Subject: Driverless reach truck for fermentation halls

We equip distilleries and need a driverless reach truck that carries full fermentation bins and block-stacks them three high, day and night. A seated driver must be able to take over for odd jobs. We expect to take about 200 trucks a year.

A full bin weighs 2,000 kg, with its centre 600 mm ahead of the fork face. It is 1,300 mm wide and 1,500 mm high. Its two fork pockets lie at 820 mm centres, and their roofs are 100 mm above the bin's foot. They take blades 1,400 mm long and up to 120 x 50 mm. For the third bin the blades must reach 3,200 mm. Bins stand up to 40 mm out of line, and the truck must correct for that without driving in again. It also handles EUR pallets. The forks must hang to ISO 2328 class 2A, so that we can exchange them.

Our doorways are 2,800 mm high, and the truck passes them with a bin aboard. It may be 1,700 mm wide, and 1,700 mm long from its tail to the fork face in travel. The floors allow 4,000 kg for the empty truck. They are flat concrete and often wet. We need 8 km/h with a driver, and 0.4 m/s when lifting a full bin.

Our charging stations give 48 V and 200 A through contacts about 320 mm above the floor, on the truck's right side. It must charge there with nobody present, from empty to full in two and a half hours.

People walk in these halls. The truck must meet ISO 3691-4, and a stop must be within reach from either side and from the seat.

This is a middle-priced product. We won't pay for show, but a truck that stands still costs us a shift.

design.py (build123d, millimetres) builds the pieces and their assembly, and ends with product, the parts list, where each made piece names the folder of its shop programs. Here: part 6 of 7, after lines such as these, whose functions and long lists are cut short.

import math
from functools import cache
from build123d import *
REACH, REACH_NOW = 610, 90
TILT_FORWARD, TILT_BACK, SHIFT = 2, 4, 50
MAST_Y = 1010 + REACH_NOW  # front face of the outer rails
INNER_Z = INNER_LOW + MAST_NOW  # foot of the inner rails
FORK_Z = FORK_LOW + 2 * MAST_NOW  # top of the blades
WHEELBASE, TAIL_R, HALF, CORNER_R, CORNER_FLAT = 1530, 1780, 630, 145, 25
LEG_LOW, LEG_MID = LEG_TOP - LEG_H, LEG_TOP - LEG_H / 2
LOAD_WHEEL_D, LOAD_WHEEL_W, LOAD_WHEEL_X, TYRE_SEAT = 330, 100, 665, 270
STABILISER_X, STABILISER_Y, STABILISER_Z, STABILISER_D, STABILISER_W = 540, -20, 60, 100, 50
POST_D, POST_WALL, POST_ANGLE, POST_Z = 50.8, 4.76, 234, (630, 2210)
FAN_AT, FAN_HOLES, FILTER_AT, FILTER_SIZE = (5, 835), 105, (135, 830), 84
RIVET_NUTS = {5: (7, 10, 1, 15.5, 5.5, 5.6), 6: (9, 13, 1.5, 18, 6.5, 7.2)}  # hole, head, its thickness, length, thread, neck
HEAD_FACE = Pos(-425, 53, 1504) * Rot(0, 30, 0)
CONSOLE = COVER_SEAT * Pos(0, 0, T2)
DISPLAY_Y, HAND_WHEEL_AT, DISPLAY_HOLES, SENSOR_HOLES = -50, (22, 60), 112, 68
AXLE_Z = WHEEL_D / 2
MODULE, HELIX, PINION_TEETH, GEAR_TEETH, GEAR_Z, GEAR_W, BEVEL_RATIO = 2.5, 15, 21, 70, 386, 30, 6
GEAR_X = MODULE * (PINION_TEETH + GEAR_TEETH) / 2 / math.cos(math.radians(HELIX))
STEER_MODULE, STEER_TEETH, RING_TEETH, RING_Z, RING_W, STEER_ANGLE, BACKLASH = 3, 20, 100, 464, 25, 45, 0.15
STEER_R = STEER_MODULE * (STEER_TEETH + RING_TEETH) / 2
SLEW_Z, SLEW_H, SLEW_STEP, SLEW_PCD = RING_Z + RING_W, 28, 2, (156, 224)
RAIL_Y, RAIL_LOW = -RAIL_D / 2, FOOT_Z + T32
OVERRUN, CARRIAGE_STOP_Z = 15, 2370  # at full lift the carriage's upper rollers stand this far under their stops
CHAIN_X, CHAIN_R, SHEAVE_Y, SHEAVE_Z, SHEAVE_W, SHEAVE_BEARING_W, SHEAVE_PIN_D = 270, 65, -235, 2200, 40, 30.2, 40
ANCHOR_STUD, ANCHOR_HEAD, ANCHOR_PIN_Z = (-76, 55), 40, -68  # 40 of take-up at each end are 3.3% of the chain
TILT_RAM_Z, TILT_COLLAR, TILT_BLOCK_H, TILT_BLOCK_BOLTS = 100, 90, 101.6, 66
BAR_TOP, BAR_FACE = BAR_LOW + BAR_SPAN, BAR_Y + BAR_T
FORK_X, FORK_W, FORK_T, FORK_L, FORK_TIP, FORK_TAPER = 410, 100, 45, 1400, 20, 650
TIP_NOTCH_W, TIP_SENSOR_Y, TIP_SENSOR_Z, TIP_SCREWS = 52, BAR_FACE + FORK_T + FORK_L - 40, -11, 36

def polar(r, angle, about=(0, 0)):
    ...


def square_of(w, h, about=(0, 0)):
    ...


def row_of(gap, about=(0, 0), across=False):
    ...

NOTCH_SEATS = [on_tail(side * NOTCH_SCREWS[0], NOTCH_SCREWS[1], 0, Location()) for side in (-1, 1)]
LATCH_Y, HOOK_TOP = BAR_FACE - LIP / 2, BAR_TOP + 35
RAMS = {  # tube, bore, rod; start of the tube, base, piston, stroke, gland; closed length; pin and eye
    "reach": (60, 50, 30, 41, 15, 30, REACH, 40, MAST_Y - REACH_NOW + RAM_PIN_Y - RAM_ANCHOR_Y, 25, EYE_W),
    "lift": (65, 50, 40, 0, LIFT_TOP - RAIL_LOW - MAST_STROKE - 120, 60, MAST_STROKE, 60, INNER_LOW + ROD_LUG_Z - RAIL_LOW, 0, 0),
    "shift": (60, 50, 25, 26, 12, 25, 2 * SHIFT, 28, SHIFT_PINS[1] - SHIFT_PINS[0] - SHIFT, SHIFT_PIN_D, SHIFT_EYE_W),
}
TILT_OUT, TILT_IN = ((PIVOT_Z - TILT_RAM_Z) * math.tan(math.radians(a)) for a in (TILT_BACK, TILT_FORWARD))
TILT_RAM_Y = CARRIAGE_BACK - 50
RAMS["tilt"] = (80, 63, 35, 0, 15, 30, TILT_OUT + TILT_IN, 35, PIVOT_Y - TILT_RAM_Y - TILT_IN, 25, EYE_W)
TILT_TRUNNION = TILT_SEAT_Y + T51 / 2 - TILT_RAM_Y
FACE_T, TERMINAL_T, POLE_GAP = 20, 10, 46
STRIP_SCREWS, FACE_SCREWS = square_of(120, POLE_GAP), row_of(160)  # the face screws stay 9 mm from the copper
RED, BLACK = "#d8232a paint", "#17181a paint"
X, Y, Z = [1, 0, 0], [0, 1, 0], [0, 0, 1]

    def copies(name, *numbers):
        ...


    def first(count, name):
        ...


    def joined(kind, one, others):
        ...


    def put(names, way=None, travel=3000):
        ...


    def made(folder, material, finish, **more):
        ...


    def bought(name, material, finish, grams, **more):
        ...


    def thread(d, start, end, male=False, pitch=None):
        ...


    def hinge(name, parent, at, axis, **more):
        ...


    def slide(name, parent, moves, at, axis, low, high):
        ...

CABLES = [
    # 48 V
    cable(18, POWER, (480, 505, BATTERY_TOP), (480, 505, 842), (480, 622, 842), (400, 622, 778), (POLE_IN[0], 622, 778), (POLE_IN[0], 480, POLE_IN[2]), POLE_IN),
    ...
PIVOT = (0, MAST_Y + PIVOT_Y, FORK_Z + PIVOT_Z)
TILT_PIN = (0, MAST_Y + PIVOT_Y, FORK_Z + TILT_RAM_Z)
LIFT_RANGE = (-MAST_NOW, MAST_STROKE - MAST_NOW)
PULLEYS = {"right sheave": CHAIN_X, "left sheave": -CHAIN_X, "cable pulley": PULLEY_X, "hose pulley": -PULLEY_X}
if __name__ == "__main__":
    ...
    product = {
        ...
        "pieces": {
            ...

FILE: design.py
            "Square grommet": bought("rubber grommet for a 30 mm square hole, 6 mm panel", "rubber", "black rubber", 6),
            "Bulkhead grommet": bought("rubber grommet for a 50 mm hole, 25 mm wall", "rubber", "black rubber", 18),
            "Skirt grommet": bought("rubber grommet for a 20 mm hole, 16 mm wall", "rubber", "black rubber", 4),
            "Roof grommet": bought("rubber grommet for a 26 mm hole, 6 mm panel", "rubber", "black rubber", 4),
            "Key switch": bought("key switch 22 mm, 48 V 10 A", "steel", "chrome", 70, threads=[thread(22, (0, 0, 0), (0, 0, -20), True, 1.5)]),
            "Reset button": bought("push button 22 mm, 24 V", "PA6", "black plastic", 40, threads=[thread(22, (0, 0, 0), (0, 0, -20), True, 1.5)]),
            "Panel nut": bought("slotted round panel nut M22x1.5, 28 wide, 3.5 thick, brass", "brass", "brass", 6, threads=[thread(22, (0, 0, 0), (0, 0, 3.5), pitch=1.5)]),
            "Screen": bought("touch screen 10 inch, 24 V", "aluminium", "black plastic", 1900),
            "Screen glass": bought("touch screen 10 inch, 24 V", "glass", "#8f9a9c plastic", 180),
            "Screen screw": {"bought": "ISO7380 M5x20"},
            "Cable duct": made("cable_duct", "mild steel S235", BLACK),
            "Duct screw": {"bought": "ISO7380 M5x12"},
            "Hood wall": made("hood_wall", "mild steel S235", BLACK),
            "Hood side": made("hood_side", "mild steel S235", BLACK),
            "Hood top": made("hood_top", "mild steel S235", BLACK),
            "Hood screw": {"bought": "ISO7380 M8x20"},
            "Fan": bought("fan 120 x 38 with finger guards, 24 V 7 W", "PBT", "dark grey plastic", 280, threads=[thread(4, (*p, 0), (*p, -14)) for p in square_of(FAN_HOLES, FAN_HOLES)]),
            "Fan screw": {"bought": "ISO7380 M4x12"},
            "Vent filter": bought("snap-in filter grille 84 x 84", "ABS", "#7d8590 plastic", 35),
            "Bay lid": made("bay_lid", "mild steel S235", BLACK),
            "Bay lid screw": {"bought": "ISO7380 M8x16"},
            "Seat": bought("suspension seat with belt and seat switch", "vinyl, foam and steel", "#18181a plastic", 21000),
            "Seat bolt": {"bought": "ISO4017 M8x16"},
            "Floor plate": made("floor_plate", "mild steel S235", BLACK),
            "Pedestal": made("pedestal", "mild steel S235", BLACK),
            "Pedestal top": made("pedestal_top", "mild steel S235", BLACK),
            "Floor screw": {"bought": "ISO7380 M8x20"},
            "Pedal": bought("electronic floor pedal with Hall sensor", "steel", "black rubber", 700),
            "Presence pedal": bought("presence foot switch", "steel", "black rubber", 450),
            "Pedal screw": {"bought": "ISO4762 M5x10"},
            "Steering column": made("steering_column", "HDPE", "#1c1c1e plastic"),
            "Column nut": bought("blind rivet nut M6, flat head, sheet 3-5.5, steel", "steel", "zinc steel", 4.7, threads=[thread(6, (0, 0, RIVET_NUTS[6][2] - RIVET_NUTS[6][3] + RIVET_NUTS[6][4]), (0, 0, RIVET_NUTS[6][2] - RIVET_NUTS[6][3]))]),
            "Console nut": bought("blind rivet nut M5, flat head, sheet 3-5.5, steel", "steel", "zinc steel", 2.2, threads=[thread(5, (0, 0, RIVET_NUTS[5][2] - RIVET_NUTS[5][3] + RIVET_NUTS[5][4]), (0, 0, RIVET_NUTS[5][2] - RIVET_NUTS[5][3]))]),
            "Column screw": {"bought": "ISO4762 M6x25"},
            "Head cover": made("head_cover", "mild steel S235", BLACK),
            "Head cover screw": {"bought": "ISO7380 M5x20"},
            "Display": bought("dashboard display 4 inch, CAN", "PC", "black plastic", 280),
            "Display glass": bought("dashboard display 4 inch, CAN", "glass", "#c8d0d4 plastic", 20),
            "Wheel sensor": bought("mini steering wheel 114 mm on a two-channel steering sensor", "PA6", "black plastic", 220),
            "Hand wheel": bought("mini steering wheel 114 mm on a two-channel steering sensor", "PA6", "black plastic", 240),
            "Console screw": {"bought": "ISO7380 M5x25"},
            "Pendant box": made("pendant_box", "mild steel S235", "#f2c200 paint"),
            "Box end": made("box_end", "mild steel S235", "#f2c200 paint"),
            "Box lip": made("box_lip", "mild steel S235", "#f2c200 paint"),
            "U bolt": bought("U-bolt M6 for 2 inch tube", "steel", "zinc steel", 36, threads=[thread(6, (x, -POST_D / 2, 0), (x, -POST_D / 2 - 10, 0), True) for x, _ in row_of(POST_D + 6)]),
            "U bolt nut": {"bought": "ISO4032 M6"},
            "Pendant": bought("radio pendant for manual moves", "ABS", "black plastic", 600),
            "Sensor mount": made("sensor_mount", "mild steel S235", BLACK),
            "Mount cheek": made("mount_cheek", "mild steel S235", BLACK),
            "Sensor mount screw": {"bought": "ISO4762 M6x14"},
            "Lidar base": bought("3D navigation lidar 24 V 10 W, Ethernet", "aluminium", "black plastic", 300),
            "Lidar": bought("3D navigation lidar 24 V 10 W, Ethernet", "aluminium", "aluminium", 400),
            "Lidar dome": bought("3D navigation lidar 24 V 10 W, Ethernet", "PC", "black plastic", 80),
            "Depth camera": bought("depth camera 24 V 8 W, Ethernet", "aluminium", "black plastic", 650),
            "Roof sensor screw": {"bought": "ISO4762 M5x10"},
            "Beacon": bought("amber LED beacon 24 V 5 W", "PC", "#ffb020 plastic", 200),
            "Light strip": bought("LED signal strip 24 V 4 W", "PC", "white plastic", 160),
            "Side lamp": bought("red boundary line lamp 24 V 12 W", "aluminium", "#ff3a40 plastic", 380),
            "Rear lamp": bought("red boundary line lamp 24 V 12 W on a stalk", "aluminium", "#ff3a40 plastic", 480),
            "Lamp screw": {"bought": "ISO4762 M5x10"},
            "Mirror": bought("rear-view mirror 200 x 104", "ABS", "black plastic", 330),
            "Mirror glass": bought("rear-view mirror 200 x 104", "glass", "chrome", 70),
            "Mirror screw": {"bought": "ISO4762 M6x12"},
            "Low scanner": bought("safety laser scanner 24 V 4 W", "aluminium", "dark grey paint", 300),
            "Reach switch": bought("photoelectric end switch 24 V, range 200 mm", "PBT", "black plastic", 120),
            "Switch screw": {"bought": "ISO4762 M5x12"},
            "Charging block": bought("charging contact block 48 V 200 A", "steel", BLACK, 2200, threads=[thread(4, (x, -50, 56), (x, -36, 56)) for x, _ in FACE_SCREWS]),
            "Charging face": bought("charging contact block 48 V 200 A", "PA6", "#1fb64a plastic", 290),
            "Charging terminal": bought("charging contact block 48 V 200 A", "copper", "copper", 300, threads=[thread(4, (x, 0, 0), (x, 0, -TERMINAL_T)) for x, y in STRIP_SCREWS if y > 0]),
            "Charging strip": bought("replaceable copper wear strip 144 x 24, sold for the charging block", "copper", "copper", 90),
            "Strip screw": {"bought": "ISO10642 M4x12"},
            "Face screw": {"bought": "ISO10642 M4x30"},
            "Reach encoder": bought("absolute draw-wire encoder 1.5 m with swivelling wire outlet, CAN", "aluminium", "aluminium", 550),
            "Stand screw": {"bought": "ISO4762 M6x16"},
            "Reach barrel": bought("hydraulic cylinder 50/30 x 610, eye ends for 25 mm pins, 180 bar", "steel", BLACK, 6800),
            "Reach ram": bought("hydraulic cylinder 50/30 x 610, eye ends for 25 mm pins, 180 bar", "steel", "chrome", 4900),
            "Cylinder pin": made("cylinder_pin", "alloy steel 42CrMo4", "zinc steel"),
            "Pin clip": bought("shaft circlip DIN 471 25 x 1.2", "spring steel", "blackened steel", 2, flexible=True),
            "Reach side": made("reach_side", "structural steel S355", BLACK),
            "Reach stub": made("reach_stub", "structural steel S355", "steel"),
            "Reach roller": bought("sealed mast roller 45 x 113.8 x 40, also in grades 0.4 and 0.8 larger, picked to its track", "bearing steel", "ground steel", 2300),
            "Reach shim": bought("shim pack DIN 988 45 x 55, four rings of 0.5", "steel", "steel", 12),
            "Reach roller clip": bought("shaft circlip DIN 471 45 x 1.75", "spring steel", "blackened steel", 8, flexible=True),
            "Side lug": made("side_lug", "structural steel S355", BLACK),
            "Side roller": bought("sealed cam follower KRE 40, 40 x 20, eccentric collar 22, stud M18 x 1.5", "bearing steel", "ground steel", 260, threads=[thread(18, (0, 0, -17), (0, 0, -36), True, 1.5)]),
            "Side roller nut": bought("thin hexagon nut M18 x 1.5, ISO 8675", "steel", "zinc steel", 26, threads=[thread(18, (0, 0, 0), (0, 0, 9), pitch=1.5)]),
            "Cross plate": made("cross_plate", "structural steel S355", BLACK),
            "Reach floor": made("reach_floor", "structural steel S355", BLACK),
            "Rod lug": made("rod_lug", "structural steel S355", BLACK),
            "Mast shelf": made("mast_shelf", "structural steel S355", BLACK),
            "Shelf bolt": {"bought": "ISO4017 M12x70"},
            "Shelf nut": {"bought": "ISO4032 M12"},
            "Block stop": made("block_stop", "structural steel S355", BLACK),
            "Block guard": made("block_guard", "mild steel S235", BLACK),
            "Mast block": made("mast_block", "structural steel S355", BLACK),
            "Block bush": made("block_bush", "phosphor bronze", "bronze"),
            "Block bolt": {"bought": "ISO4762 M16x150"},
            "Foot bolt": {"bought": "ISO4017 M16x60"},
            "Outer rail": made("outer_rail", "structural steel S355", BLACK),
            "Mast foot": made("mast_foot", "structural steel S355", BLACK),
            "Trunnion": made("trunnion", "structural steel S355", "steel"),
            "Wrap band": made("wrap_band", "structural steel S355", BLACK),
            "Ring plate": made("ring_plate", "structural steel S355", BLACK),
            "Head plate": made("head_plate", "structural steel S355", BLACK),
            "Top tie": made("top_tie", "structural steel S355", BLACK),
            "Cylinder clamp": made("cylinder_clamp", "mild steel S235", "light grey paint"),
            "Head pin": made("head_pin", "alloy steel 42CrMo4", "blackened steel"),
            "Head pin screw": {"bought": "ISO4762 M10x25"},
            "Head roller": bought("sealed mast roller 45 x 113.8 x 31, also in grades 0.4 and 0.8 larger, picked to its track", "bearing steel", "ground steel", 1750),
            "Head shim": bought("shim pack DIN 988 45 x 55, four rings of 0.5", "steel", "steel", 12),
            "Lift barrel": bought("lift cylinder, hydraulic, single-acting, 50/40 x 1750, with end cushion and hose-burst valve, 180 bar", "steel", BLACK, 24000, threads=[thread(12, (0, 0, 0), (0, 0, 24))]),
            "Lift ram": bought("lift cylinder, hydraulic, single-acting, 50/40 x 1750, with end cushion and hose-burst valve, 180 bar", "steel", "chrome", 19500, threads=[thread(16, (0, 0, RAMS["lift"][8]), (0, 0, RAMS["lift"][8] - 32))]),
            "Barrel bolt": {"bought": "ISO4017 M12x50"},
            "Rear anchor": bought("leaf chain anchor M16 for BL 634, long stud with cross hole", "steel", "zinc steel", 350, threads=[thread(16, (0, 0, ANCHOR_STUD[1]), (0, 0, ANCHOR_STUD[0]), True)]),
            "Rear anchor nut": {"bought": "ISO4032 M16"},
            "Rear anchor pin": bought("split pin ISO1234 4 x 25, zinc-plated steel", "mild steel", "zinc steel", 2.9),
            "Height encoder": bought("absolute draw-wire encoder 3 m with swivelling wire outlet, CAN", "aluminium", "black plastic", 550),
            "Encoder screw": {"bought": "ISO4762 M6x16"},
            "Hose clamp": bought("four-way hose clamp for 13 mm hoses", "PA6", "black plastic", 60),
            "Cable clamp": bought("four-way cable clamp for 8 mm cables", "PA6", "black plastic", 65),
            "Clamp screw": {"bought": "ISO4762 M6x30"},
            "Inner channel": made("inner_channel", "structural steel S355", BLACK),
            "Carriage stop": made("carriage_stop", "structural steel S355", BLACK),
            "Carriage stop bolt": {"bought": "ISO4762 M10x30"},
            "Foot stub": made("foot_stub", "structural steel S355", "steel"),
            "Foot roller": bought("sealed mast roller 45 x 145.4 x 31, also in grades 0.4 and 0.8 larger, picked to its track", "bearing steel", "ground steel", 3100),
            "Foot shim": bought("shim pack DIN 988 45 x 55, four rings of 0.5", "steel", "steel", 12),
            "Foot roller clip": bought("shaft circlip DIN 471 45 x 1.75", "spring steel", "blackened steel", 8, flexible=True),
            "Tie bracket": made("tie_bracket", "structural steel S355", BLACK),
            "Inner tie": made("inner_tie", "structural steel S355", BLACK),
            "Outer cheek": made("outer_cheek", "structural steel S355", BLACK),
            "Inner cheek": made("inner_cheek", "structural steel S355", BLACK),
            "Crown tie": made("crown_tie", "structural steel S355", BLACK),
            "Lift lug": made("lift_lug", "structural steel S355", BLACK),
            "Ram bolt": {"bought": "ISO4017 M16x55"},
            "Sheave pin": made("sheave_pin", "alloy steel 42CrMo4", "zinc steel"),
            "Sheave pin clip": bought("shaft circlip DIN 471 40 x 1.75", "spring steel", "blackened steel", 6, flexible=True),
            "Sheave": made("sheave", "steel C45", "blackened steel"),
            "Sheave bearing outer": bought("sealed double-row ball bearing 3208-2RS, 40 x 80 x 30.2", "bearing steel", "ground steel", 330),
            "Sheave bearing inner": bought("sealed double-row ball bearing 3208-2RS, 40 x 80 x 30.2", "bearing steel", "ground steel", 250),
            "Sheave spacer": made("sheave_spacer", "mild steel S235", "steel"),
            "Sheave shim": bought("shim pack DIN 988 40 x 50, rings of 0.1 to 0.5, chosen on assembly", "steel", "steel", 5),
            "Hose pulley": made("hose_pulley", "acetal (POM)", "white plastic"),
            "Cable pulley": made("hose_pulley", "acetal (POM)", "black plastic"),
            "Carriage side": made("carriage_side", "structural steel S355", BLACK),
            "Carriage stub": made("carriage_stub", "structural steel S355", "steel"),
            "Carriage roller": bought("sealed mast roller 45 x 113.8 x 31, also in grades 0.4 and 0.8 larger, picked to its track", "bearing steel", "ground steel", 1750),
            "Carriage shim": bought("shim pack DIN 988 45 x 55, four rings of 0.5", "steel", "steel", 12),
            "Carriage roller clip": bought("shaft circlip DIN 471 45 x 1.75", "spring steel", "blackened steel", 8, flexible=True),
            "Low tie": made("low_tie", "structural steel S355", BLACK),
            "High tie": made("high_tie", "structural steel S355", BLACK),
            "Chain lug": made("chain_lug", "structural steel S355", BLACK),
            "Front anchor": bought("leaf chain anchor M16 for BL 634, long stud with cross hole", "steel", "zinc steel", 350, threads=[thread(16, (0, 0, ANCHOR_STUD[1]), (0, 0, ANCHOR_STUD[0]), True)]),
            "Front anchor nut": {"bought": "ISO4032 M16"},
            "Front anchor pin": bought("split pin ISO1234 4 x 25, zinc-plated steel", "mild steel", "zinc steel", 2.9),
            "Pivot bush": made("pivot_bush", "phosphor bronze", "bronze"),
            "Carriage valve": bought("load-holding valve block for tilt and sideshift", "steel", "zinc steel", 3200),
            "Junction box": bought("sensor junction box with M12 sockets", "PBT", "black plastic", 400),
            "Box screw": {"bought": "ISO4762 M6x16"},
            "Tilt barrel": bought("hydraulic cylinder 63/35 x 51, 30 mm trunnions, eye for a 25 mm pin, with stroke sensor, 180 bar", "steel", BLACK, 4600),
            "Tilt ram": bought("hydraulic cylinder 63/35 x 51, 30 mm trunnions, eye for a 25 mm pin, with stroke sensor, 180 bar", "steel", "chrome", 1800),
            "Trunnion block": made("trunnion_block", "structural steel S355", "blackened steel"),
            "Tilt bolt": {"bought": "ISO4762 M12x70"},
            "Shaft keeper": made("shaft_keeper", "structural steel S355", BLACK),
            "Keeper screw": {"bought": "ISO4762 M8x20"},
            "Tilt upright": made("tilt_upright", "structural steel S355", BLACK),
            "Tilt bar": made("tilt_bar", "structural steel S355", BLACK),
            "Tilt lug": made("tilt_lug", "structural steel S355", BLACK),
            "Pivot shaft": made("pivot_shaft", "hardened shaft steel", "ground steel"),
            "Shaft screw": {"bought": "ISO4026 M8x12"},
            "Slide pad": made("slide_pad", "phosphor bronze", "bronze"),
            "Pad screw": {"bought": "ISO10642 M6x20"},
            "Shift lug": made("shift_lug", "structural steel S355", BLACK),
            "Hanger lug": made("hanger_lug", "structural steel S355", BLACK),
            "Shift pin": made("shift_pin", "alloy steel 42CrMo4", "zinc steel"),
            "Shift pin clip": bought("shaft circlip DIN 471 25 x 1.2", "spring steel", "blackened steel", 2, flexible=True),
            "Shift barrel": bought("sideshift cylinder, hydraulic, double-acting, 50/25 x 100, 230 closed, eyes for 25 mm pins, with stroke sensor, 180 bar", "steel", BLACK, 2100),
            "Shift ram": bought("sideshift cylinder, hydraulic, double-acting, 50/25 x 100, 230 closed, eyes for 25 mm pins, with stroke sensor, 180 bar", "steel", "chrome", 1150),
            "Hanger": made("hanger", "structural steel S355", BLACK),
            "Hanger bush": made("hanger_bush", "phosphor bronze", "bronze"),
            "Grease nipple": bought("grease nipple DIN 71412 A M6", "steel", "zinc steel", 3, threads=[thread(6, (0, 0, 0), (0, 0, -5.5), True)]),
            "Fork bar": made("fork_bar", "structural steel S355", BLACK),
            "Frame upright": made("frame_upright", "structural steel S355", BLACK),
            "Fork": bought("forged fork arm ISO 2328 class 2A, 100 x 45 x 1400, 1,250 kg at 600, with tip notch and cable bore for driverless trucks", "alloy steel 42CrMo4", "dark grey paint", 63000,
                threads=[thread(12, (0, LATCH_Y, HOOK_TOP), (0, LATCH_Y, BAR_TOP)), *[thread(4, (x, TIP_SENSOR_Y, z), (x, TIP_SENSOR_Y - 10, z)) for x, z in row_of(TIP_SCREWS, (0, TIP_SENSOR_Z))]]),
            "Fork latch": bought("sprung fork latch pin M12", "steel", "zinc steel", 70, threads=[thread(12, (0, 0, 0), (0, 0, -25), True)]),
            "Tip sensor": bought("fork-tip photoelectric sensor 24 V", "PBT", "black plastic", 20),
            "Tip screw": {"bought": "ISO4762 M4x10"},
            "Carrier camera": bought("3D carrier camera 24 V 6 W, Ethernet", "aluminium", "black plastic", 420),
            "Camera screw": {"bought": "ISO4762 M5x12"},
            "Backrest side": made("backrest_side", "mild steel S235", BLACK),
            "Backrest rail": made("backrest_rail", "mild steel S235", BLACK),
            "Backrest slat": made("backrest_slat", "mild steel S235", BLACK),
            "Backrest bolt": {"bought": "ISO4017 M12x30"},
        },
        "bodies": {
            "chassis": ["Bulkhead-1"],
            "right wheel": ["Load hub-1", "Load tyre-1", "Hub cap-1"] + first(2, "Wheel bearing outer") + first(3, "Cap screw"),
            "left wheel": ["Load hub-2", "Load tyre-2", "Hub cap-2"] + copies("Wheel bearing outer", 3, 4) + copies("Cap screw", 4, 5, 6),
            "right stabiliser": ["Stabiliser roller-1"],
            "left stabiliser": ["Stabiliser roller-2"],
            "swivel": ["Gear case-1", "Case lid-1", "Case cover-1", "Drain plug-1", "Fill plug-1", "Axle seal-1", "Lower cup-1", "Upper cup-1", "Ring gear-1", "Home target-1",
                "Slewing inner ring-1", "Input seal-1", "Cup shim-1"] + first(7, "Lid screw") + first(8, "Case screw") + first(2, "Case dowel") + first(2, "Plug ring") +
                first(2, "Axle cup") + first(8, "Slewing bolt"),
            "drive wheel": ["Wheel shaft-1", "Drive hub-1", "Drive tyre-1", "Crown wheel-1", "Crown nut-1", "Cone spacer-1"] + first(2, "Axle shim") + first(6, "Wheel bolt") + first(2, "Axle cone"),
            "gear shaft": ["Bevel pinion-1", "Lower cone-1", "Upper cone-1", "Helical wheel-1", "Pinion shim-1"],
            "rotor": ["Motor pinion-1", "Pinion clip-1", "Traction rotor-1", "Seal sleeve-1", "Brake disc-1"],
            "steering pinion": ["Steering pinion-1", "Pinion clip-2", "Steering shaft-1"],
            "hand wheel": ["Hand wheel-1"],
            "reach": ["Reach ram-1", "Cylinder pin-2", "Pin clip-2", "Cross plate-1", "Reach floor-1", "Mast foot-1", "Wrap band-1", "Ring plate-1", "Top tie-1",
                "Height encoder-1", "Hose clamp-1", "Cable clamp-1"] + first(2, "Reach side") + first(4, "Reach stub") + first(4, "Reach roller") + first(8, "Reach shim") +
                first(4, "Reach roller clip") + first(4, "Shelf bolt") + first(4, "Shelf nut") + first(2, "Block stop") + first(2, "Rod lug") + first(2, "Mast shelf") + first(2, "Block guard") + first(2, "Mast block") +
                first(2, "Block bush") + first(4, "Block bolt") + first(4, "Foot bolt") + first(2, "Outer rail") + first(2, "Trunnion") + first(2, "Head plate") +
                first(2, "Cylinder clamp") + first(2, "Head pin") + first(4, "Head pin screw") + first(2, "Head roller") + first(2, "Head shim") + first(2, "Lift barrel") +
                first(2, "Barrel bolt") + first(2, "Rear anchor") + first(6, "Rear anchor nut") + first(2, "Rear anchor pin") + first(2, "Encoder screw") + first(4, "Clamp screw") +
                first(4, "Side lug") + first(4, "Side roller") + first(4, "Side roller nut") + ["Hose pad-2", "Hose saddle-2", "Hose block-2", "Hose cap-2", "Hose chain end-2"] +
                copies("Hose block washer", 3, 4) + copies("Hose block screw", 3, 4) + copies("Hose chain screw", 3, 4),
            "tilt ram": ["Cylinder pin-3", "Pin clip-3", "Tilt ram-1"],
            "inner": ["Crown tie-1"] + first(2, "Lift ram") + first(4, "Inner channel") + first(2, "Carriage stop") + first(4, "Carriage stop bolt") + first(2, "Foot stub") + first(2, "Foot roller") +
                first(4, "Foot shim") + first(2, "Foot roller clip") + first(2, "Tie bracket") + first(2, "Inner tie") + first(2, "Outer cheek") + first(2, "Inner cheek") +
                first(2, "Lift lug") + first(2, "Ram bolt") + first(2, "Sheave pin") + first(2, "Sheave pin clip") + first(2, "Sheave bearing inner") + first(4, "Sheave spacer") + first(4, "Sheave shim"),
            "right sheave": ["Sheave-1", "Sheave bearing outer-1"],
            "left sheave": ["Sheave-2", "Sheave bearing outer-2"],
            "hose pulley": ["Hose pulley-1"],
            "cable pulley": ["Cable pulley-1"],
            "carriage": ["Low tie-1", "High tie-1", "Carriage valve-1", "Junction box-1"] + first(2, "Carriage side") + first(4, "Carriage stub") + first(4, "Carriage roller") +
                first(8, "Carriage shim") + first(4, "Carriage roller clip") + first(2, "Chain lug") + first(2, "Front anchor") + first(6, "Front anchor nut") + first(2, "Front anchor pin") + first(2, "Pivot bush") +
                first(4, "Box screw") + first(2, "Trunnion block") + first(4, "Tilt bolt") + first(2, "Shaft keeper") + first(4, "Keeper screw") + first(2, "Grease nipple"),
            "tilt barrel": ["Tilt barrel-1"],
            "tilt": ["Tilt bar-1", "Pivot shaft-1", "Slide pad-1", "Shift pin-1", "Shift pin clip-1", "Shift barrel-1"] + first(2, "Tilt upright") + first(2, "Tilt lug") +
                first(2, "Shaft screw") + first(4, "Pad screw") + first(2, "Shift lug") + copies("Grease nipple", 5, 6),
            "shift": ["Shift pin-2", "Shift pin clip-2", "Shift ram-1", "Carrier camera-1"] + first(2, "Hanger lug") + first(2, "Hanger") + first(4, "Hanger bush") + copies("Grease nipple", 3, 4) +
                first(2, "Fork bar") + first(2, "Frame upright") + first(2, "Fork") + first(2, "Fork latch") + first(2, "Tip sensor") + first(4, "Tip screw") + first(2, "Camera screw") +
                first(2, "Backrest side") + first(2, "Backrest rail") + first(6, "Backrest slat") + first(4, "Backrest bolt"),
        },
        "joins": [
            *joined("weld", "Skirt-1", ["Pillar panel-1", "Left panel-1", "Rear wall-1"] + first(2, "Leg plate") + first(2, "Bay web") + first(2, "Deck") + first(2, "Scanner bracket")),
            *joined("weld", "Leg plate-1", ["Reach channel-1", "Fender-1", "Stub axle-1", "Bulkhead-1", "Pillar panel-1"] + copies("Leg cap", 1, 3)),
            *joined("weld", "Leg plate-2", ["Reach channel-2", "Fender-2", "Stub axle-2", "Bulkhead-1", "Left panel-1"] + copies("Leg cap", 2, 4)),
            *joined("weld", "Leg cap-1", ["Leg side-1", "Charger stand-1"]),
            *joined("weld", "Leg cap-2", ["Leg side-2"]),
            *joined("weld", "Leg side-1", ["Leg cap-3", "Leg tag-1"]),
            *joined("weld", "Leg cap-4", ["Leg side-2"]),
            *joined("weld", "Bulkhead-1", ["Battery tray-1", "Drive plate-1", "Hose pad-1", "Hood ledge-1", "Floor ledge-1", "Pillar panel-1", "Left panel-1"] + first(2, "Bay web") + first(2, "Deck") + first(2, "Bay wall")),
            *joined("weld", "Drive plate-1", ["Nip guard-1"]),
            *joined("weld", "Bay web-1", ["Deck-1", "Drive plate-1", "Scanner bracket-3"]),
            *joined("weld", "Bay web-2", ["Deck-2", "Drive plate-1", "Step riser-1"]),
            *joined("weld", "Deck-1", ["Pump bracket-1"] + first(2, "Stabiliser lug")),
            *joined("weld", "Deck-2", ["Step riser-1"] + copies("Stabiliser lug", 3, 4) + first(2, "Anchor lug")),
            *joined("weld", "Battery tray-1", first(2, "Bay wall") + first(2, "Reach channel")),
            *joined("weld", "Hose tray-1", ["Bulkhead-1", "Battery tray-1"]),
            *joined("weld", "Pillar panel-1", ["Rear wall-1", "Guard band-1", "Guard front-1", "Roof plate-1", "Pillar liner-1", "Lid rest-1"] + first(4, "Roof bar")),
            *joined("weld", "Guard band-1", ["Guard front-1", "Roof plate-1", "Post-1"] + first(4, "Roof bar")),
            *joined("weld", "Left panel-1", ["Post-1"]),
            *joined("weld", "Oil tank-1", ["Suction pad-1", "Tank floor-1", "Tank baffle-1", "Tank back-1", "Tank top-1"]),
            *joined("weld", "Tank floor-1", ["Tank baffle-1", "Tank back-1"]),
            *joined("weld", "Tank top-1", ["Tank back-1"]),
            *joined("weld", "Front hatch-1", ["Hatch lip-1"]),
            *joined("weld", "Hood top-1", ["Hood wall-1", "Hood side-1"]),
            *joined("weld", "Pedestal-1", ["Floor plate-1", "Pedestal top-1"]),
            *joined("weld", "Reach side-1", ["Cross plate-1", "Reach floor-1", "Mast shelf-1"] + first(2, "Reach stub") + copies("Side lug", 1, 3)),
            *joined("weld", "Reach side-2", ["Cross plate-1", "Reach floor-1", "Mast shelf-2"] + copies("Reach stub", 3, 4) + copies("Side lug", 2, 4)),
            *joined("weld", "Cross plate-1", ["Reach floor-1", "Hose pad-2"] + first(2, "Rod lug")),
            *joined("weld", "Mast shelf-1", ["Block stop-1", "Block guard-1"]),
            *joined("weld", "Mast shelf-2", ["Block stop-2", "Block guard-2"]),
            *joined("weld", "Outer rail-1", ["Mast foot-1", "Trunnion-1", "Wrap band-1", "Ring plate-1", "Head plate-1", "Cylinder clamp-2"]),
            *joined("weld", "Outer rail-2", ["Mast foot-1", "Trunnion-2", "Wrap band-1", "Ring plate-1", "Head plate-2", "Cylinder clamp-1"]),
            *joined("weld", "Head plate-1", ["Top tie-1", "Ring plate-1"]),
            *joined("weld", "Head plate-2", ["Top tie-1", "Ring plate-1"]),
            *joined("weld", "Inner channel-4", ["Inner channel-1", "Foot stub-1"]),
            *joined("weld", "Inner channel-3", ["Inner channel-2", "Foot stub-2"]),
            *joined("weld", "Inner channel-1", ["Tie bracket-1", "Outer cheek-1"]),
            *joined("weld", "Inner channel-2", ["Tie bracket-2", "Outer cheek-2"]),
            *joined("weld", "Inner tie-1", first(2, "Tie bracket")),
            *joined("weld", "Inner tie-2", first(2, "Outer cheek") + first(2, "Inner cheek")),
            *joined("weld", "Crown tie-1", first(2, "Outer cheek") + first(2, "Inner cheek")),
            *joined("weld", "Outer cheek-1", ["Lift lug-1"]),
            *joined("weld", "Outer cheek-2", ["Lift lug-2"]),
            *joined("weld", "Carriage side-1", ["Low tie-1", "High tie-1", "Chain lug-1"] + first(2, "Carriage stub")),
            *joined("weld", "Carriage side-2", ["Low tie-1", "High tie-1", "Chain lug-2"] + copies("Carriage stub", 3, 4)),
            *joined("weld", "Tilt bar-1", first(2, "Tilt upright") + first(2, "Tilt lug")),
            *joined("weld", "Tilt upright-2", first(2, "Shift lug")),
            *joined("weld", "Hanger-1", first(2, "Hanger lug")),
            *joined("weld", "Fork bar-1", first(2, "Hanger") + first(2, "Frame upright")),
            *joined("weld", "Fork bar-2", first(2, "Hanger") + first(2, "Frame upright")),
            *joined("weld", "Backrest rail-1", first(2, "Backrest side") + first(6, "Backrest slat")),
            *joined("weld", "Backrest rail-2", first(2, "Backrest side") + first(6, "Backrest slat")),
            *joined("press", "Load hub-1", ["Load tyre-1"] + first(2, "Wheel bearing outer")),
            *joined("press", "Load hub-2", ["Load tyre-2"] + copies("Wheel bearing outer", 3, 4)),
            *joined("press", "Drive hub-1", ["Drive tyre-1"]),
            *joined("press", "Gear case-1", ["Axle seal-1", "Lower cup-1"] + first(2, "Axle cup") + first(2, "Case dowel")),
            *joined("glue", "Gear case-1", ["Case lid-1", "Case cover-1"]),
            *joined("press", "Case lid-1", ["Upper cup-1", "Input seal-1"]),
            *joined("glue", "Traction rotor-1", ["Seal sleeve-1"]),
            *joined("press", "Wheel shaft-1", first(2, "Axle cone")),
            *joined("press", "Bevel pinion-1", ["Lower cone-1", "Upper cone-1"]),
            *joined("press", "Sheave-1", ["Sheave bearing outer-1"]),
            *joined("press", "Sheave-2", ["Sheave bearing outer-2"]),
            *joined("press", "Mast block-1", ["Block bush-1"]),
            *joined("press", "Mast block-2", ["Block bush-2"]),
            *joined("press", "Carriage side-1", ["Pivot bush-1"]),
            *joined("press", "Carriage side-2", ["Pivot bush-2"]),
            *joined("press", "Hanger-1", copies("Hanger bush", 1, 3)),
            *joined("press", "Hanger-2", copies("Hanger bush", 2, 4)),
            *joined("snap", "Pillar panel-1", ["Panel grommet-1"]),
            *joined("snap", "Left panel-1", ["Square grommet-1"]),
            *joined("snap", "Bulkhead-1", first(3, "Bulkhead grommet")),
            *joined("snap", "Bay web-2", ["Bulkhead grommet-4"]),
            *joined("snap", "Skirt-1", first(2, "Skirt grommet")),
            *joined("snap", "Roof plate-1", ["Roof grommet-1"]),
            *joined("crimp", "Steering column-1", first(8, "Column nut") + first(6, "Console nut")),
            *joined("snap", "Hood wall-1", ["Vent filter-1"]),
            *joined("weld", "Pendant box-1", first(2, "Box end") + ["Box lip-1"]),
            *joined("weld", "Sensor mount-1", first(2, "Mount cheek")),
            *joined("rests", "Box end-1", ["Pendant-1"]),
        ],
        "joints": [
            hinge("steer", "chassis", (0, 0, SLEW_Z), Z, moves="swivel", range=[-180, 180]),
            hinge("steering pinion", "chassis", (*polar(STEER_R, STEER_ANGLE), RING_Z), Z),
            hinge("traction", "swivel", (0, 0, AXLE_Z), X, moves="drive wheel"),
            hinge("gear shaft", "swivel", (GEAR_X, 0, GEAR_Z), Z),
            hinge("rotor", "swivel", (0, 0, GEAR_Z), Z),
            *[hinge(f"{side} wheel", "chassis", (s * (LOAD_WHEEL_X + LOAD_WHEEL_W / 2), WHEELBASE, LOAD_WHEEL_D / 2), X) for side, s in (("right", 1), ("left", -1))],
            *[hinge(f"{side} stabiliser", "chassis", (s * STABILISER_X, STABILISER_Y, STABILISER_Z), X) for side, s in (("right", 1), ("left", -1))],
            hinge("hand wheel", "chassis", (CONSOLE * Pos(*HAND_WHEEL_AT)).position, Plane(HEAD_FACE).z_dir, holds_by="hand"),
            slide("reach", "chassis", "reach", (0, MAST_Y, LEG_MID), Y, -REACH_NOW, REACH - REACH_NOW),
            slide("mast", "reach", "inner", (0, MAST_Y + RAIL_Y, INNER_Z), Z, *LIFT_RANGE),
            slide("fork lift", "inner", "carriage", (0, MAST_Y + RAIL_Y, FORK_Z), Z, LIFT_RANGE[0], LIFT_RANGE[1] + OVERRUN),
            *[hinge(name, "inner", (x, MAST_Y + SHEAVE_Y, INNER_Z + SHEAVE_Z), X) for name, x in PULLEYS.items()],
            hinge("tilt", "carriage", PIVOT, X, range=[-TILT_FORWARD, TILT_BACK]),
            hinge("tilt barrel", "carriage", (0, MAST_Y + TILT_RAM_Y + TILT_TRUNNION, FORK_Z + TILT_RAM_Z), X),
            slide("tilt ram", "tilt barrel", "tilt ram", TILT_PIN, Y, -TILT_IN, TILT_OUT),
            slide("sideshift", "tilt", "shift", PIVOT, X, -SHIFT, SHIFT),
        ],
        "stops": [
            {"joint": "reach", "at": -REACH_NOW, "between": ["Reach side-1", "Reach buffer-2"]},
            {"joint": "reach", "at": REACH - REACH_NOW, "between": ["Reach roller-2", "Reach stop-1"]},
            *[{"joint": "mast", "at": at, "between": ["Lift ram-1", "Lift barrel-1"]} for at in LIFT_RANGE],
            {"joint": "fork lift", "at": LIFT_RANGE[1] + OVERRUN, "between": ["Carriage roller-2", "Carriage stop-1"]},
            *[{"joint": "sideshift", "at": at, "between": ["Shift ram-1", "Shift barrel-1"]} for at in (-SHIFT, SHIFT)],
        ],
        "loops": [{"between": ["tilt", "tilt ram"], "at": list(TILT_PIN), "axis": X}],
        "couples": [
            {"follows": "steering pinion", "drive": "steer", "ratio": -RING_TEETH / STEER_TEETH, "between": ["Steering pinion-1", "Ring gear-1"]},
            {"follows": "gear shaft", "drive": "traction", "ratio": BEVEL_RATIO, "between": ["Bevel pinion-1", "Crown wheel-1"], "unit": True},  # a matched pair, bought without a housing
            {"follows": "rotor", "drive": "gear shaft", "ratio": -GEAR_TEETH / PINION_TEETH, "between": ["Motor pinion-1", "Helical wheel-1"]},
            {"follows": "fork lift", "drive": "mast", "ratio": 1, "cable": True},
        ],
        "rolls": {"along": Y, "wheels": [["traction", "Drive tyre-1"], ["right wheel", "Load tyre-1"], ["left wheel", "Load tyre-2"]], "driven_by": "traction"},
        "drives": [  # lift: 140 bar, of which 2 t take 128; reach: 56 bar, as its push side has its own relief at 60; other cylinders: 120 to 130 bar; the relief opens at 150, at about 115% of the rated load; a cylinder's brake is its seat valve
            {"joint": "traction", "by": ["Traction motor-1", "Traction rotor-1"], "with": "steer", "rated": 450, "peak": 1400, "speed": 835, "brake": True},
            {"joint": "steer", "by": ["Steering motor-1", "Steering shaft-1"], "rated": 400, "peak": 800, "speed": 70},
            {"joint": "reach", "by": ["Reach barrel-1", "Reach ram-1"], "rated": 11000, "peak": 11800, "speed": 100, "brake": True},
            {"joint": "mast", "by": ["Lift barrel-1", "Lift ram-1"], "rated": 55000, "peak": 58900, "speed": 225, "brake": True},
            {"joint": "tilt", "by": ["Tilt barrel-1", "Tilt ram-1"], "rated": 20000, "peak": 22900, "speed": 2, "brake": True},
            {"joint": "sideshift", "by": ["Shift barrel-1", "Shift ram-1"], "rated": 18400, "peak": 22000, "speed": 50, "brake": True},
        ],
        "tools": [{"on": "Fork-1", "at": [0, MAST_Y + BAR_FACE + FORK_T + 600, FORK_Z], "payload_kg": 2000}],
        "carries": [{"on": first(2, "Fork"), "newtons": 19620}],
        "spec": {"grams": 3400000, "volts": 48},
        "cables": CABLES,
        "order": [
            put(["Bulkhead-1"]),
            put(first(2, "Bay web"), [0, -1, 0]),
            put(["Drive plate-1"], Z),
            put(["Nip guard-1"], [0, 0, -1]),
            put(["Scanner bracket-3"], X),
            put(["Deck-1"], X),
            put(["Deck-2"], [-1, 0, 0]),
            put(first(2, "Anchor lug"), [0, 0, -1]),
            put(first(4, "Stabiliser lug"), [0, 0, -1]),
            put(["Pump bracket-1"], Z),
            put(["Step riser-1"], Z),
            put(["Leg plate-1"], X),

            put(["Leg plate-2"], [-1, 0, 0]),
            put(["Skirt-1"], [0, -1, 0]),
            put(first(2, "Reach channel"), Y),
            put(["Battery tray-1"], Y),
            put(first(2, "Bay wall"), Y),
            put(["Hose pad-1"], Y),
            put(["Hose tray-1"], Y),
            put(["Hood ledge-1"], [0, -1, 0]),
            put(["Floor ledge-1"], Z),
            put(["Leg cap-3"], X),
            put(["Leg cap-4"], [-1, 0, 0]),
            put(["Leg side-1"], X),
            put(["Leg side-2"], [-1, 0, 0]),
            put(["Leg cap-1"], X),
            put(["Leg cap-2"], [-1, 0, 0]),
            put(["Leg tag-1"], X),
            put(["Stub axle-1"], X),
            put(["Stub axle-2"], [-1, 0, 0]),
            put(["Fender-1"], X),
            put(["Fender-2"], [-1, 0, 0]),
            put(["Charger stand-1"], Z),
            put(["Scanner bracket-1"], X),
            put(["Scanner bracket-2"], [-1, 0, 0]),
            put(["Pillar panel-1"], Z),
            put(["Left panel-1"], Z),
            put(["Rear wall-1"], [0, -1, 0]),
            put(["Pillar liner-1"], [-1, 0, 0], 400),
            put(["Lid rest-1"], [-1, 0, 0], 200),
            put(["Guard band-1"], Z),
            put(["Post-1"], X, 500),
            put(first(4, "Roof bar"), Z),
            put(["Guard front-1"], Z),
            put(["Roof plate-1"], Z),
            put(first(2, "Stabiliser roller") + first(2, "Stabiliser sleeve"), [0, 0, -1]),
            put(["Stabiliser bolt-1"], X, 100),
            put(["Stabiliser bolt-2"], [-1, 0, 0], 100),
            put(["Stabiliser nut-1"], [-1, 0, 0], 60),
            put(["Stabiliser nut-2"], X, 60),
            put(first(2, "Reach buffer"), Y, 60),
            put(["Hose chain end-1"], Y),
            put(first(2, "Hose chain screw"), Y, 80),
            put(["Hose saddle-1"], Y),
            put(["Hose block-1"], Y),
            put(["Hose cap-1"], Y),
            put(first(2, "Hose block washer"), Y, 40),
            put(first(2, "Hose block screw"), Y, 80),
            put(first(2, "Skirt screw"), X, 22),
            put(copies("Skirt screw", 3, 4), [-1, 0, 0], 22),
            *[put([f"Skirt screw-{5 + k}"], [round(c, 4) for c in Plane(seat).z_dir], 22) for k, seat in enumerate(NOTCH_SEATS)],
            {"group": "right load wheel", "steps": [
                put(["Load hub-1"]),
                put(["Load tyre-1"], X),
                put(["Wheel bearing outer-1", "Wheel bearing inner-1"], [-1, 0, 0]),
                put(["Hub spacer-1"], X),
                put(["Wheel bearing outer-2", "Wheel bearing inner-2"], X),
            ]},
            put(["@right load wheel"], X),
            {"group": "left load wheel", "steps": [
                put(["Load hub-2"]),
                put(["Load tyre-2"], [-1, 0, 0]),
                put(["Wheel bearing outer-3", "Wheel bearing inner-3"], X),
                put(["Hub spacer-2"], [-1, 0, 0]),
                put(["Wheel bearing outer-4", "Wheel bearing inner-4"], [-1, 0, 0]),
            ]},
            put(["@left load wheel"], [-1, 0, 0]),
            put(["Axle nut-1"], X),
            put(["Axle nut-2"], [-1, 0, 0]),
            put(["Hub cap-1"], X),
            put(["Hub cap-2"], [-1, 0, 0]),
            put(first(3, "Cap screw"), X, 22),
            put(copies("Cap screw", 4, 5, 6), [-1, 0, 0], 22),
            put(first(3, "Bulkhead grommet"), Y, 100),
            put(["Bulkhead grommet-4"], X, 100),
            put(["Skirt grommet-1"], X, 60),
            put(["Skirt grommet-2"], [-1, 0, 0], 60),
            put(["Roof grommet-1"], Z, 60),
            put(["Square grommet-1"], [-1, 0, 0], 60),
            put(["Horn-1"], [0, -1, 0], 100),
            {"put": first(2, "Horn screw"), "path": [[0, -60, 0], [0, 0, 400], [150, 0, 0], [0, -900, 0]]},
            {"put": ["Valve block-1"], "path": [[0, -60, 0], [0, 0, 150], [0, -900, 0]]},
            {"put": first(4, "Valve screw"), "path": [[0, -110, 0], [0, 0, 200], [0, -900, 0]]},
            {"group": "tank", "steps": [
                put(["Oil tank-1"]),
                put(["Suction pad-1"], Y, 200),
                put(["Tank floor-1"], [0, 0, -1]),
                put(["Tank baffle-1"], Y),
                put(["Tank back-1"], Y),
                put(["Tank top-1"], Z),
                put(["Return filter-1"], Z, 500),
                put(first(2, "Filter screw"), Z, 70),
                put(["Breather-1"], Z, 60),
            ]},
            {"put": ["@tank"], "path": [[0, -27, 0], [0, 0, 400], [-180, 0, 0], [0, -900, 0]]},
            {"put": ["Suction fitting-1"], "path": [[0, -196, 0], [0, 0, 450], [-200, 0, 0], [0, -900, 0]]},
            {"put": first(4, "Suction screw"), "path": [[0, -130, 0], [0, 0, 500], [-200, 0, 0], [0, -900, 0]]},
            {"put": first(2, "Tank screw"), "path": [[0, -45, 0], [0, 0, 450], [-300, 0, 0], [0, -900, 0]]},
            put(first(4, "Pump mount"), Z, 60),
            {"group": "pump unit", "steps": [
                put(["Pump motor-1", "Pump shield-1"]),
                put(["Gear pump-1"], [0, 0, -1]),
                put(first(2, "Pump bolt"), [0, 0, -1], 40),
            ]},
            {"put": ["@pump unit"], "path": [[0, 0, 360], [-130, 0, 0], [0, -700, 0]]},
            {"put": first(4, "Mount screw"), "path": [[0, 0, 430], [-200, 0, 0], [0, -900, 0]]},
            put(["Hood post-1"], Z, 300),
            put(["Post screw-1"], [0, 0, -1], 65),
            {"group": "drive unit", "steps": [
                put(["Gear case-1"]),
                put(["Axle cup-1", "Axle cone-1"], [-1, 0, 0]),
                put(["Axle seal-1"], [-1, 0, 0]),
                put(["Wheel shaft-1"], [-1, 0, 0]),
                put(["Cone spacer-1"], X),
                put(["Axle shim-1"], X),
                put(["Axle cup-2", "Axle cone-2"], X),
                put(["Axle shim-2"], X),
                put(["Lower cup-1", "Lower cone-1"], Z),
                put(["Pinion shim-1"], Z),
                put(["Bevel pinion-1"], Z),
                put(["Crown wheel-1"], X),
                put(["Crown nut-1"], X),
                put(["Case cover-1"], X),
                put(first(8, "Case screw"), X, 32),
                put(["Plug ring-1"], X, 60),
                put(["Drain plug-1"], X, 26),
                put(["Helical wheel-1"], Z),
                put(["Upper cone-1"], Z),
                put(first(2, "Case dowel"), Z, 30),
                {"group": "lid", "steps": [  # the taper bearing comes apart: its cup is pressed into the lid, which lies on the press table
                    put(["Case lid-1"]),
                    put(["Cup shim-1"], [0, 0, -1]),
                    put(["Upper cup-1"], [0, 0, -1]),
                    put(["Input seal-1"], [0, 0, -1]),
                ]},
                put(["@lid"], Z),
                put(first(7, "Lid screw"), Z, 50),
                put(["Plug ring-2"], Z, 60),
                put(["Fill plug-1"], Z, 60),
                put(["Ring gear-1"], Z),
                put(["Home target-1"], Z, 22),
                put(["Slewing outer ring-1", "Slewing inner ring-1"], Z),
                put(first(8, "Slewing bolt"), Z, 80),
                {"group": "wheel", "steps": [
                    put(["Drive hub-1"]),
                    put(["Drive tyre-1"], [-1, 0, 0]),
                ]},
                put(["@wheel"], [-1, 0, 0]),
                put(first(6, "Wheel bolt"), [-1, 0, 0], 45),
            ]},
            put(["@drive unit"], [0, 0, -1], 700),
            {"group": "traction motor", "steps": [
                put(["Traction motor-1", "Traction shield-1", "Traction rotor-1"]),
                put(["Seal sleeve-1"], [0, 0, -1]),
                put(["Motor pinion-1"], [0, 0, -1]),
                put(["Pinion clip-1"], [0, 0, -1]),
            ]},
            {"put": ["@traction motor"], "path": [[0, 0, 340], [70, 0, 0], [0, -900, 0]], "lead": math.pi * MODULE * PINION_TEETH / math.sin(math.radians(HELIX)), "at": [0, 0, GEAR_Z]},  # only the rotor turns as the helical teeth enter
            {"put": first(4, "Ring bolt"), "path": [[0, 0, 480], [0, -900, 0]]},
            {"put": first(4, "Motor bolt"), "path": [[0, 0, 480], [0, -900, 0]]},
            put(["Brake-1", "Brake flange-1", "Brake disc-1"], Z, 200),
            put(first(3, "Brake screw"), Z, 110),
            {"group": "steering motor", "steps": [
                put(["Steering motor-1", "Steering shaft-1"]),
                put(["Steering pinion-1"], [0, 0, -1]),
                put(["Pinion clip-2"], [0, 0, -1]),
            ]},
            put(["@steering motor"], Z, 500),
            {"put": first(4, "Steering screw"), "path": [[0, 0, 500], [0, -900, 0]]},
            {"put": ["Home switch-1"], "path": [[0, 0, 480], [0, -900, 0]]},
            put(["Reach barrel-1", "Reach ram-1"], Y),
            put(["Cylinder pin-1"], [-1, 0, 0], 90),
            put(["Pin clip-1"], X, 30),
            put(["Heat plate-1"], Y),
            put(first(4, "Heat plate screw"), Y, 40),
            put(["Traction inverter-1"], Y),
            put(["Pump inverter-1"], Y),
            put(["Steering inverter-1"], Y),
            put(["Line contactor-1"], Y),
            put(["Converter-1"], Y),
            put(["Computer-1"], Y),
            put(["Safety controller-1"], Y),
            put(["Radio-1"], Y),
            put(["Vehicle controller-1"], Y),
            put(first(26, "Module screw"), Y, 26),
            put(first(4, "Standoff"), Y, 60),
            put(["Relay board-1"], Y),
            put(first(4, "Board screw"), Y, 16),
            put(["Stop button-1", "Stop mushroom-1"], X),
            put(["Stop button-2", "Stop mushroom-2"], [-1, 0, 0]),
            put(["Panel grommet-1"], X, 30),
            put(["Key switch-1"], X),
            put(["Reset button-1"], X),
            {"put": ["Panel nut-1"], "path": [[-45, 0, 0], [0, 1200, 0]]},
            {"put": ["Panel nut-2"], "path": [[45, 0, 0], [0, 1200, 0]]},
            {"put": copies("Panel nut", 3, 4), "path": [[-300, 0, 0], [0, -900, 0]]},
            put(["Isolator-1"], Y),
            put(first(2, "Isolator screw"), Y, 80),
            {"put": ["Battery-1"], "path": [[0, 0, 10], [0, 1500, 0]]},
            put(first(2, "Battery bolt"), Z, 40),
            put(["Front cover-1"], Z),
            {"group": "hatch", "steps": [
                put(["Front hatch-1"]),
                put(["Hatch lip-1"], [0, -1, 0]),
            ]},
            put(["@hatch"], Z),
            put(first(10, "Cover screw"), Y, 30),
            {"group": "reach carriage", "steps": [
                put(["Cross plate-1"]),
                put(["Reach side-1"], X),
                put(["Reach side-2"], [-1, 0, 0]),
                put(["Reach floor-1"], [0, 0, -1]),
                put(first(2, "Rod lug"), [0, -1, 0]),
                put(first(2, "Reach stub"), X),
                put(copies("Reach stub", 3, 4), [-1, 0, 0]),
                put(copies("Side lug", 1, 3), X),
                put(copies("Side lug", 2, 4), [-1, 0, 0]),
                put(first(2, "Mast shelf"), Z),
                put(first(2, "Block stop"), Z),
                put(first(2, "Block guard"), Z),
                put(["Hose pad-2"], [0, -1, 0]),
                put(["Hose chain end-2"], [0, -1, 0]),
                put(copies("Hose chain screw", 3, 4), [0, -1, 0], 80),
                put(["Hose saddle-2"], [0, -1, 0]),
                put(["Hose block-2"], [0, -1, 0]),
                put(["Hose cap-2"], [0, -1, 0]),
                put(copies("Hose block washer", 3, 4), [0, -1, 0], 40),
                put(copies("Hose block screw", 3, 4), [0, -1, 0], 80),
                *[step for k in range(1, 5) for step in ({"group": f"shelf bolt {k}", "steps": [put([f"Shelf bolt-{k}"]), put([f"Shelf nut-{k}"], Y, 60)]}, put([f"@shelf bolt {k}"], [0, -1, 0], 60))],
                put(first(4, "Side roller"), Z, 60),
                put(first(4, "Side roller nut"), [0, 0, -1], 40),
                put(first(2, "Reach shim"), X),
                put(copies("Reach shim", 3, 4), [-1, 0, 0]),
                put(first(2, "Reach roller"), X),
                put(copies("Reach roller", 3, 4), [-1, 0, 0]),
                put(copies("Reach shim", 5, 6), X),
                put(copies("Reach shim", 7, 8), [-1, 0, 0]),
                put(first(2, "Reach roller clip"), X),
                put(copies("Reach roller clip", 3, 4), [-1, 0, 0]),
            ]},
            put(["@reach carriage"], Y),
            put(["Cylinder pin-2"], [-1, 0, 0], 90),
            put(["Pin clip-2"], X, 30),
            put(first(2, "Reach stop"), Y),
            put(first(2, "Stop bolt"), [-1, 0, 0], 45),
            put(copies("Stop bolt", 3, 4), X, 45),
            {"group": "mast", "steps": [
                put(["Mast foot-1"]),
                put(first(2, "Outer rail"), Z),
                put(["Trunnion-1"], X),
                put(["Trunnion-2"], [-1, 0, 0]),
                put(["Wrap band-1"], [0, -1, 0]),
                put(["Ring plate-1"], [0, -1, 0]),
                put(["Head plate-1"], X),
                put(["Head plate-2"], [-1, 0, 0]),
                put(["Top tie-1"], [0, -1, 0]),
                put(first(2, "Cylinder clamp"), [0, -1, 0]),
                put(first(2, "Lift barrel") + first(2, "Lift ram"), Z),
                put(first(2, "Barrel bolt"), [0, 0, -1], 60),
                {"group": "left rear anchor", "steps": [
                    put(["Rear anchor-1"]),
                    put(["Rear anchor nut-1"], [0, 0, -1], 110),
                ]},
                put(["@left rear anchor"], Z),
                {"group": "right rear anchor", "steps": [
                    put(["Rear anchor-2"]),
                    put(["Rear anchor nut-2"], [0, 0, -1], 110),
                ]},
                put(["@right rear anchor"], Z),
                put(copies("Rear anchor nut", 3, 4), [0, 0, -1], 60),
                put(copies("Rear anchor nut", 5, 6), [0, 0, -1], 60),
                put(first(2, "Rear anchor pin"), [0, -1, 0], 60),
                put(["Hose clamp-1"], Z, 100),
                put(["Cable clamp-1"], Z, 100),
                put(first(4, "Clamp screw"), Z, 100),
                {"group": "inner mast", "steps": [
                    put(["Inner tie-1"]),
                    put(["Tie bracket-1"], X),
                    put(["Tie bracket-2"], [-1, 0, 0]),
                    put(first(2, "Inner channel"), Y),
                    put(copies("Inner channel", 3, 4), Y),
                    put(["Foot stub-1"], X),
                    put(["Foot stub-2"], [-1, 0, 0]),
                    put(first(2, "Outer cheek"), [0, -1, 0]),
                    put(["Inner tie-2"], [0, -1, 0]),
                    put(first(2, "Inner cheek"), [0, -1, 0]),
                    put(["Crown tie-1"], Z),
                    put(["Lift lug-1"], X),
                    put(["Lift lug-2"], [-1, 0, 0]),
                    put(["Foot shim-1"], X),
                    put(["Foot shim-2"], [-1, 0, 0]),
                    put(["Foot roller-1"], X),
                    put(["Foot roller-2"], [-1, 0, 0]),
                    put(["Foot shim-3"], X),
                    put(["Foot shim-4"], [-1, 0, 0]),
                    put(["Foot roller clip-1"], X),
                    put(["Foot roller clip-2"], [-1, 0, 0]),
                ]},
                put(["@inner mast"], Z),
                put(first(2, "Ram bolt"), Z, 65),
                put(first(2, "Head roller"), Z),
                put(first(2, "Head shim"), Z),
                put(["Head pin-1"], X),
                put(["Head pin-2"], [-1, 0, 0]),
                put(first(2, "Head pin screw"), X, 35),
                put(copies("Head pin screw", 3, 4), [-1, 0, 0], 35),
                {"group": "fork carriage", "steps": [
                    put(["Low tie-1"]),
                    put(["Carriage side-1"], X),
                    put(["Carriage side-2"], [-1, 0, 0]),
                    put(["High tie-1"], [0, -1, 0]),
                    put(first(2, "Carriage stub"), X),
                    put(copies("Carriage stub", 3, 4), [-1, 0, 0]),
                    put(first(2, "Chain lug"), [0, -1, 0]),
                    put(["Pivot bush-1"], [-1, 0, 0], 60),
                    put(["Pivot bush-2"], X, 60),
                    put(first(2, "Carriage shim"), X),
                    put(copies("Carriage shim", 3, 4), [-1, 0, 0]),
                    put(first(2, "Carriage roller"), X),
                    put(copies("Carriage roller", 3, 4), [-1, 0, 0]),
                    put(copies("Carriage shim", 5, 6), X),
                    put(copies("Carriage shim", 7, 8), [-1, 0, 0]),
                    put(first(2, "Carriage roller clip"), X),
                    put(copies("Carriage roller clip", 3, 4), [-1, 0, 0]),
                    {"group": "tilt cylinder", "steps": [
                        put(["Tilt barrel-1", "Tilt ram-1"]),
                        put(["Trunnion block-1"], X),
                        put(["Trunnion block-2"], [-1, 0, 0]),
                    ]},
                    put(["@tilt cylinder"], Y),
                    put(first(4, "Tilt bolt"), Y, 80),
                    {"group": "tilt and shift frames", "steps": [
                        put(["Tilt bar-1"]),
                        put(first(2, "Tilt upright"), [0, -1, 0]),
                        put(first(2, "Tilt lug"), [0, -1, 0]),
                        put(first(2, "Shift lug"), X, 120),
                        put(["Slide pad-1"], Y),
                        put(first(4, "Pad screw"), Y, 30),
                        put(copies("Grease nipple", 5, 6), [0, -1, 0], 20),
                        {"group": "shift frame", "steps": [
                            put(["Fork bar-2"]),
                            put(first(2, "Frame upright"), Z),
                            put(first(2, "Hanger"), [0, -1, 0]),
                            put(["Fork bar-1"], Z),
                            put(first(2, "Hanger lug"), [-1, 0, 0], 100),
                            put(copies("Hanger bush", 1, 4), [-1, 0, 0], 60),
                            put(copies("Hanger bush", 2, 3), X, 60),
                        ]},
                        {"put": ["@shift frame"], "path": [[0, 0, 25], [0, 600, 0]]},
                        put(["Shift barrel-1", "Shift ram-1"], [0, -1, 0]),
                        put(first(2, "Shift pin"), Z, 60),
                        put(first(2, "Shift pin clip"), [0, 0, -1], 60),
                    ]},
                    put(["@tilt and shift frames"], Y),
                    put(["Pivot shaft-1"], X),
                    put(first(2, "Shaft screw"), Z, 22),
                    put(first(4, "Grease nipple"), Z, 20),
                    put(["Shaft keeper-1"], X),
                    put(["Shaft keeper-2"], [-1, 0, 0]),
                    put(first(2, "Keeper screw"), X, 30),
                    put(copies("Keeper screw", 3, 4), [-1, 0, 0], 30),
                    put(["Cylinder pin-3"], [-1, 0, 0], 80),
                    put(["Pin clip-3"], X, 30),
                ]},
                put(["@fork carriage"], Z),
                put(first(2, "Carriage stop"), Z),
                put(first(2, "Carriage stop bolt"), [-1, 0, 0], 40),
                put(copies("Carriage stop bolt", 3, 4), X, 40),
                put(["Carriage valve-1"], [0, -1, 0]),
                put(["Junction box-1"], [0, -1, 0]),
                put(first(4, "Box screw"), [0, -1, 0], 26),
                {"group": "left front anchor", "steps": [
                    put(["Front anchor-1"]),
                    put(["Front anchor nut-1"], [0, 0, -1], 110),
                ]},
                {"put": ["@left front anchor"], "path": [[0, 0, 120], [0, -900, 0]]},
                {"group": "right front anchor", "steps": [
                    put(["Front anchor-2"]),
                    put(["Front anchor nut-2"], [0, 0, -1], 110),
                ]},
                {"put": ["@right front anchor"], "path": [[0, 0, 120], [0, -900, 0]]},
                {"put": copies("Front anchor nut", 3, 4), "path": [[0, 0, -80], [0, -900, 0]]},
                {"put": copies("Front anchor nut", 5, 6), "path": [[0, 0, -80], [0, -900, 0]]},
                put(first(2, "Front anchor pin"), [0, -1, 0], 60),
                {"group": "right sheave", "steps": [
                    put(["Sheave-1"]),
                    put(["Sheave bearing outer-1", "Sheave bearing inner-1"], [-1, 0, 0]),
                    put(["Sheave spacer-1"], X),
                    put(["Sheave spacer-2"], [-1, 0, 0]),
                    put(["Sheave shim-1"], X),
                    put(["Sheave shim-2"], [-1, 0, 0]),
                ]},
                put(["@right sheave"], [0, -1, 0]),
                {"group": "left sheave", "steps": [
                    put(["Sheave-2"]),
                    put(["Sheave bearing outer-2", "Sheave bearing inner-2"], X),
                    put(["Sheave spacer-3"], [-1, 0, 0]),
                    put(["Sheave spacer-4"], X),
                    put(["Sheave shim-3"], [-1, 0, 0]),
                    put(["Sheave shim-4"], X),
                ]},
                put(["@left sheave"], [0, -1, 0]),
                put(["Sheave pin-1"], X),
                put(["Sheave pin-2"], [-1, 0, 0]),
                put(["Hose pulley-1"], X, 100),
                put(["Cable pulley-1"], [-1, 0, 0], 100),
                put(["Sheave pin clip-1"], [-1, 0, 0], 30),
                put(["Sheave pin clip-2"], X, 30),
                put(["Height encoder-1"], Z, 200),
                put(first(2, "Encoder screw"), Z, 26),
                {"group": "right mast block", "steps": [
                    put(["Mast block-1"]),
                    put(["Block bush-1"], X),
                ]},
                put(["@right mast block"], X),
                {"group": "left mast block", "steps": [
                    put(["Mast block-2"]),
                    put(["Block bush-2"], [-1, 0, 0]),
                ]},
                put(["@left mast block"], [-1, 0, 0]),
            ]},
            put(["@mast"], Z),
            put(first(4, "Block bolt"), Z, 160),
            {"put": first(4, "Foot bolt"), "path": [[0, -70, 0], [0, 0, 700], [1500, 0, 0]]},
            put(["Fork-1"], X),
            put(["Fork-2"], [-1, 0, 0]),
            put(first(2, "Fork latch"), Z, 60),
            put(first(2, "Tip sensor"), Y, 60),
            put(first(4, "Tip screw"), Y, 60),
            put(["Carrier camera-1"], Y),
            put(first(2, "Camera screw"), Z, 22),
            {"group": "backrest", "steps": [
                put(["Backrest rail-1"]),
                put(first(6, "Backrest slat"), Z),
                put(["Backrest rail-2"], Z),
                put(["Backrest side-1"], X),
                put(["Backrest side-2"], [-1, 0, 0]),
            ]},
            put(["@backrest"], Z),
            put(first(2, "Backrest bolt"), X, 40),
            put(copies("Backrest bolt", 3, 4), [-1, 0, 0], 40),
            {"group": "dashboard", "steps": [
                put(["Dashboard-1"]),
                put(first(2, "Lever"), Z, 60),
                put(["Stop button-3", "Stop mushroom-3"], Z, 60),
                put(first(3, "Lever nut"), [0, 0, -1], 60),
            ]},
            put(["@dashboard"], Z, 300),
            put(first(4, "Dash screw"), Z, 22),
            put(["Screen-1", "Screen glass-1"], X),
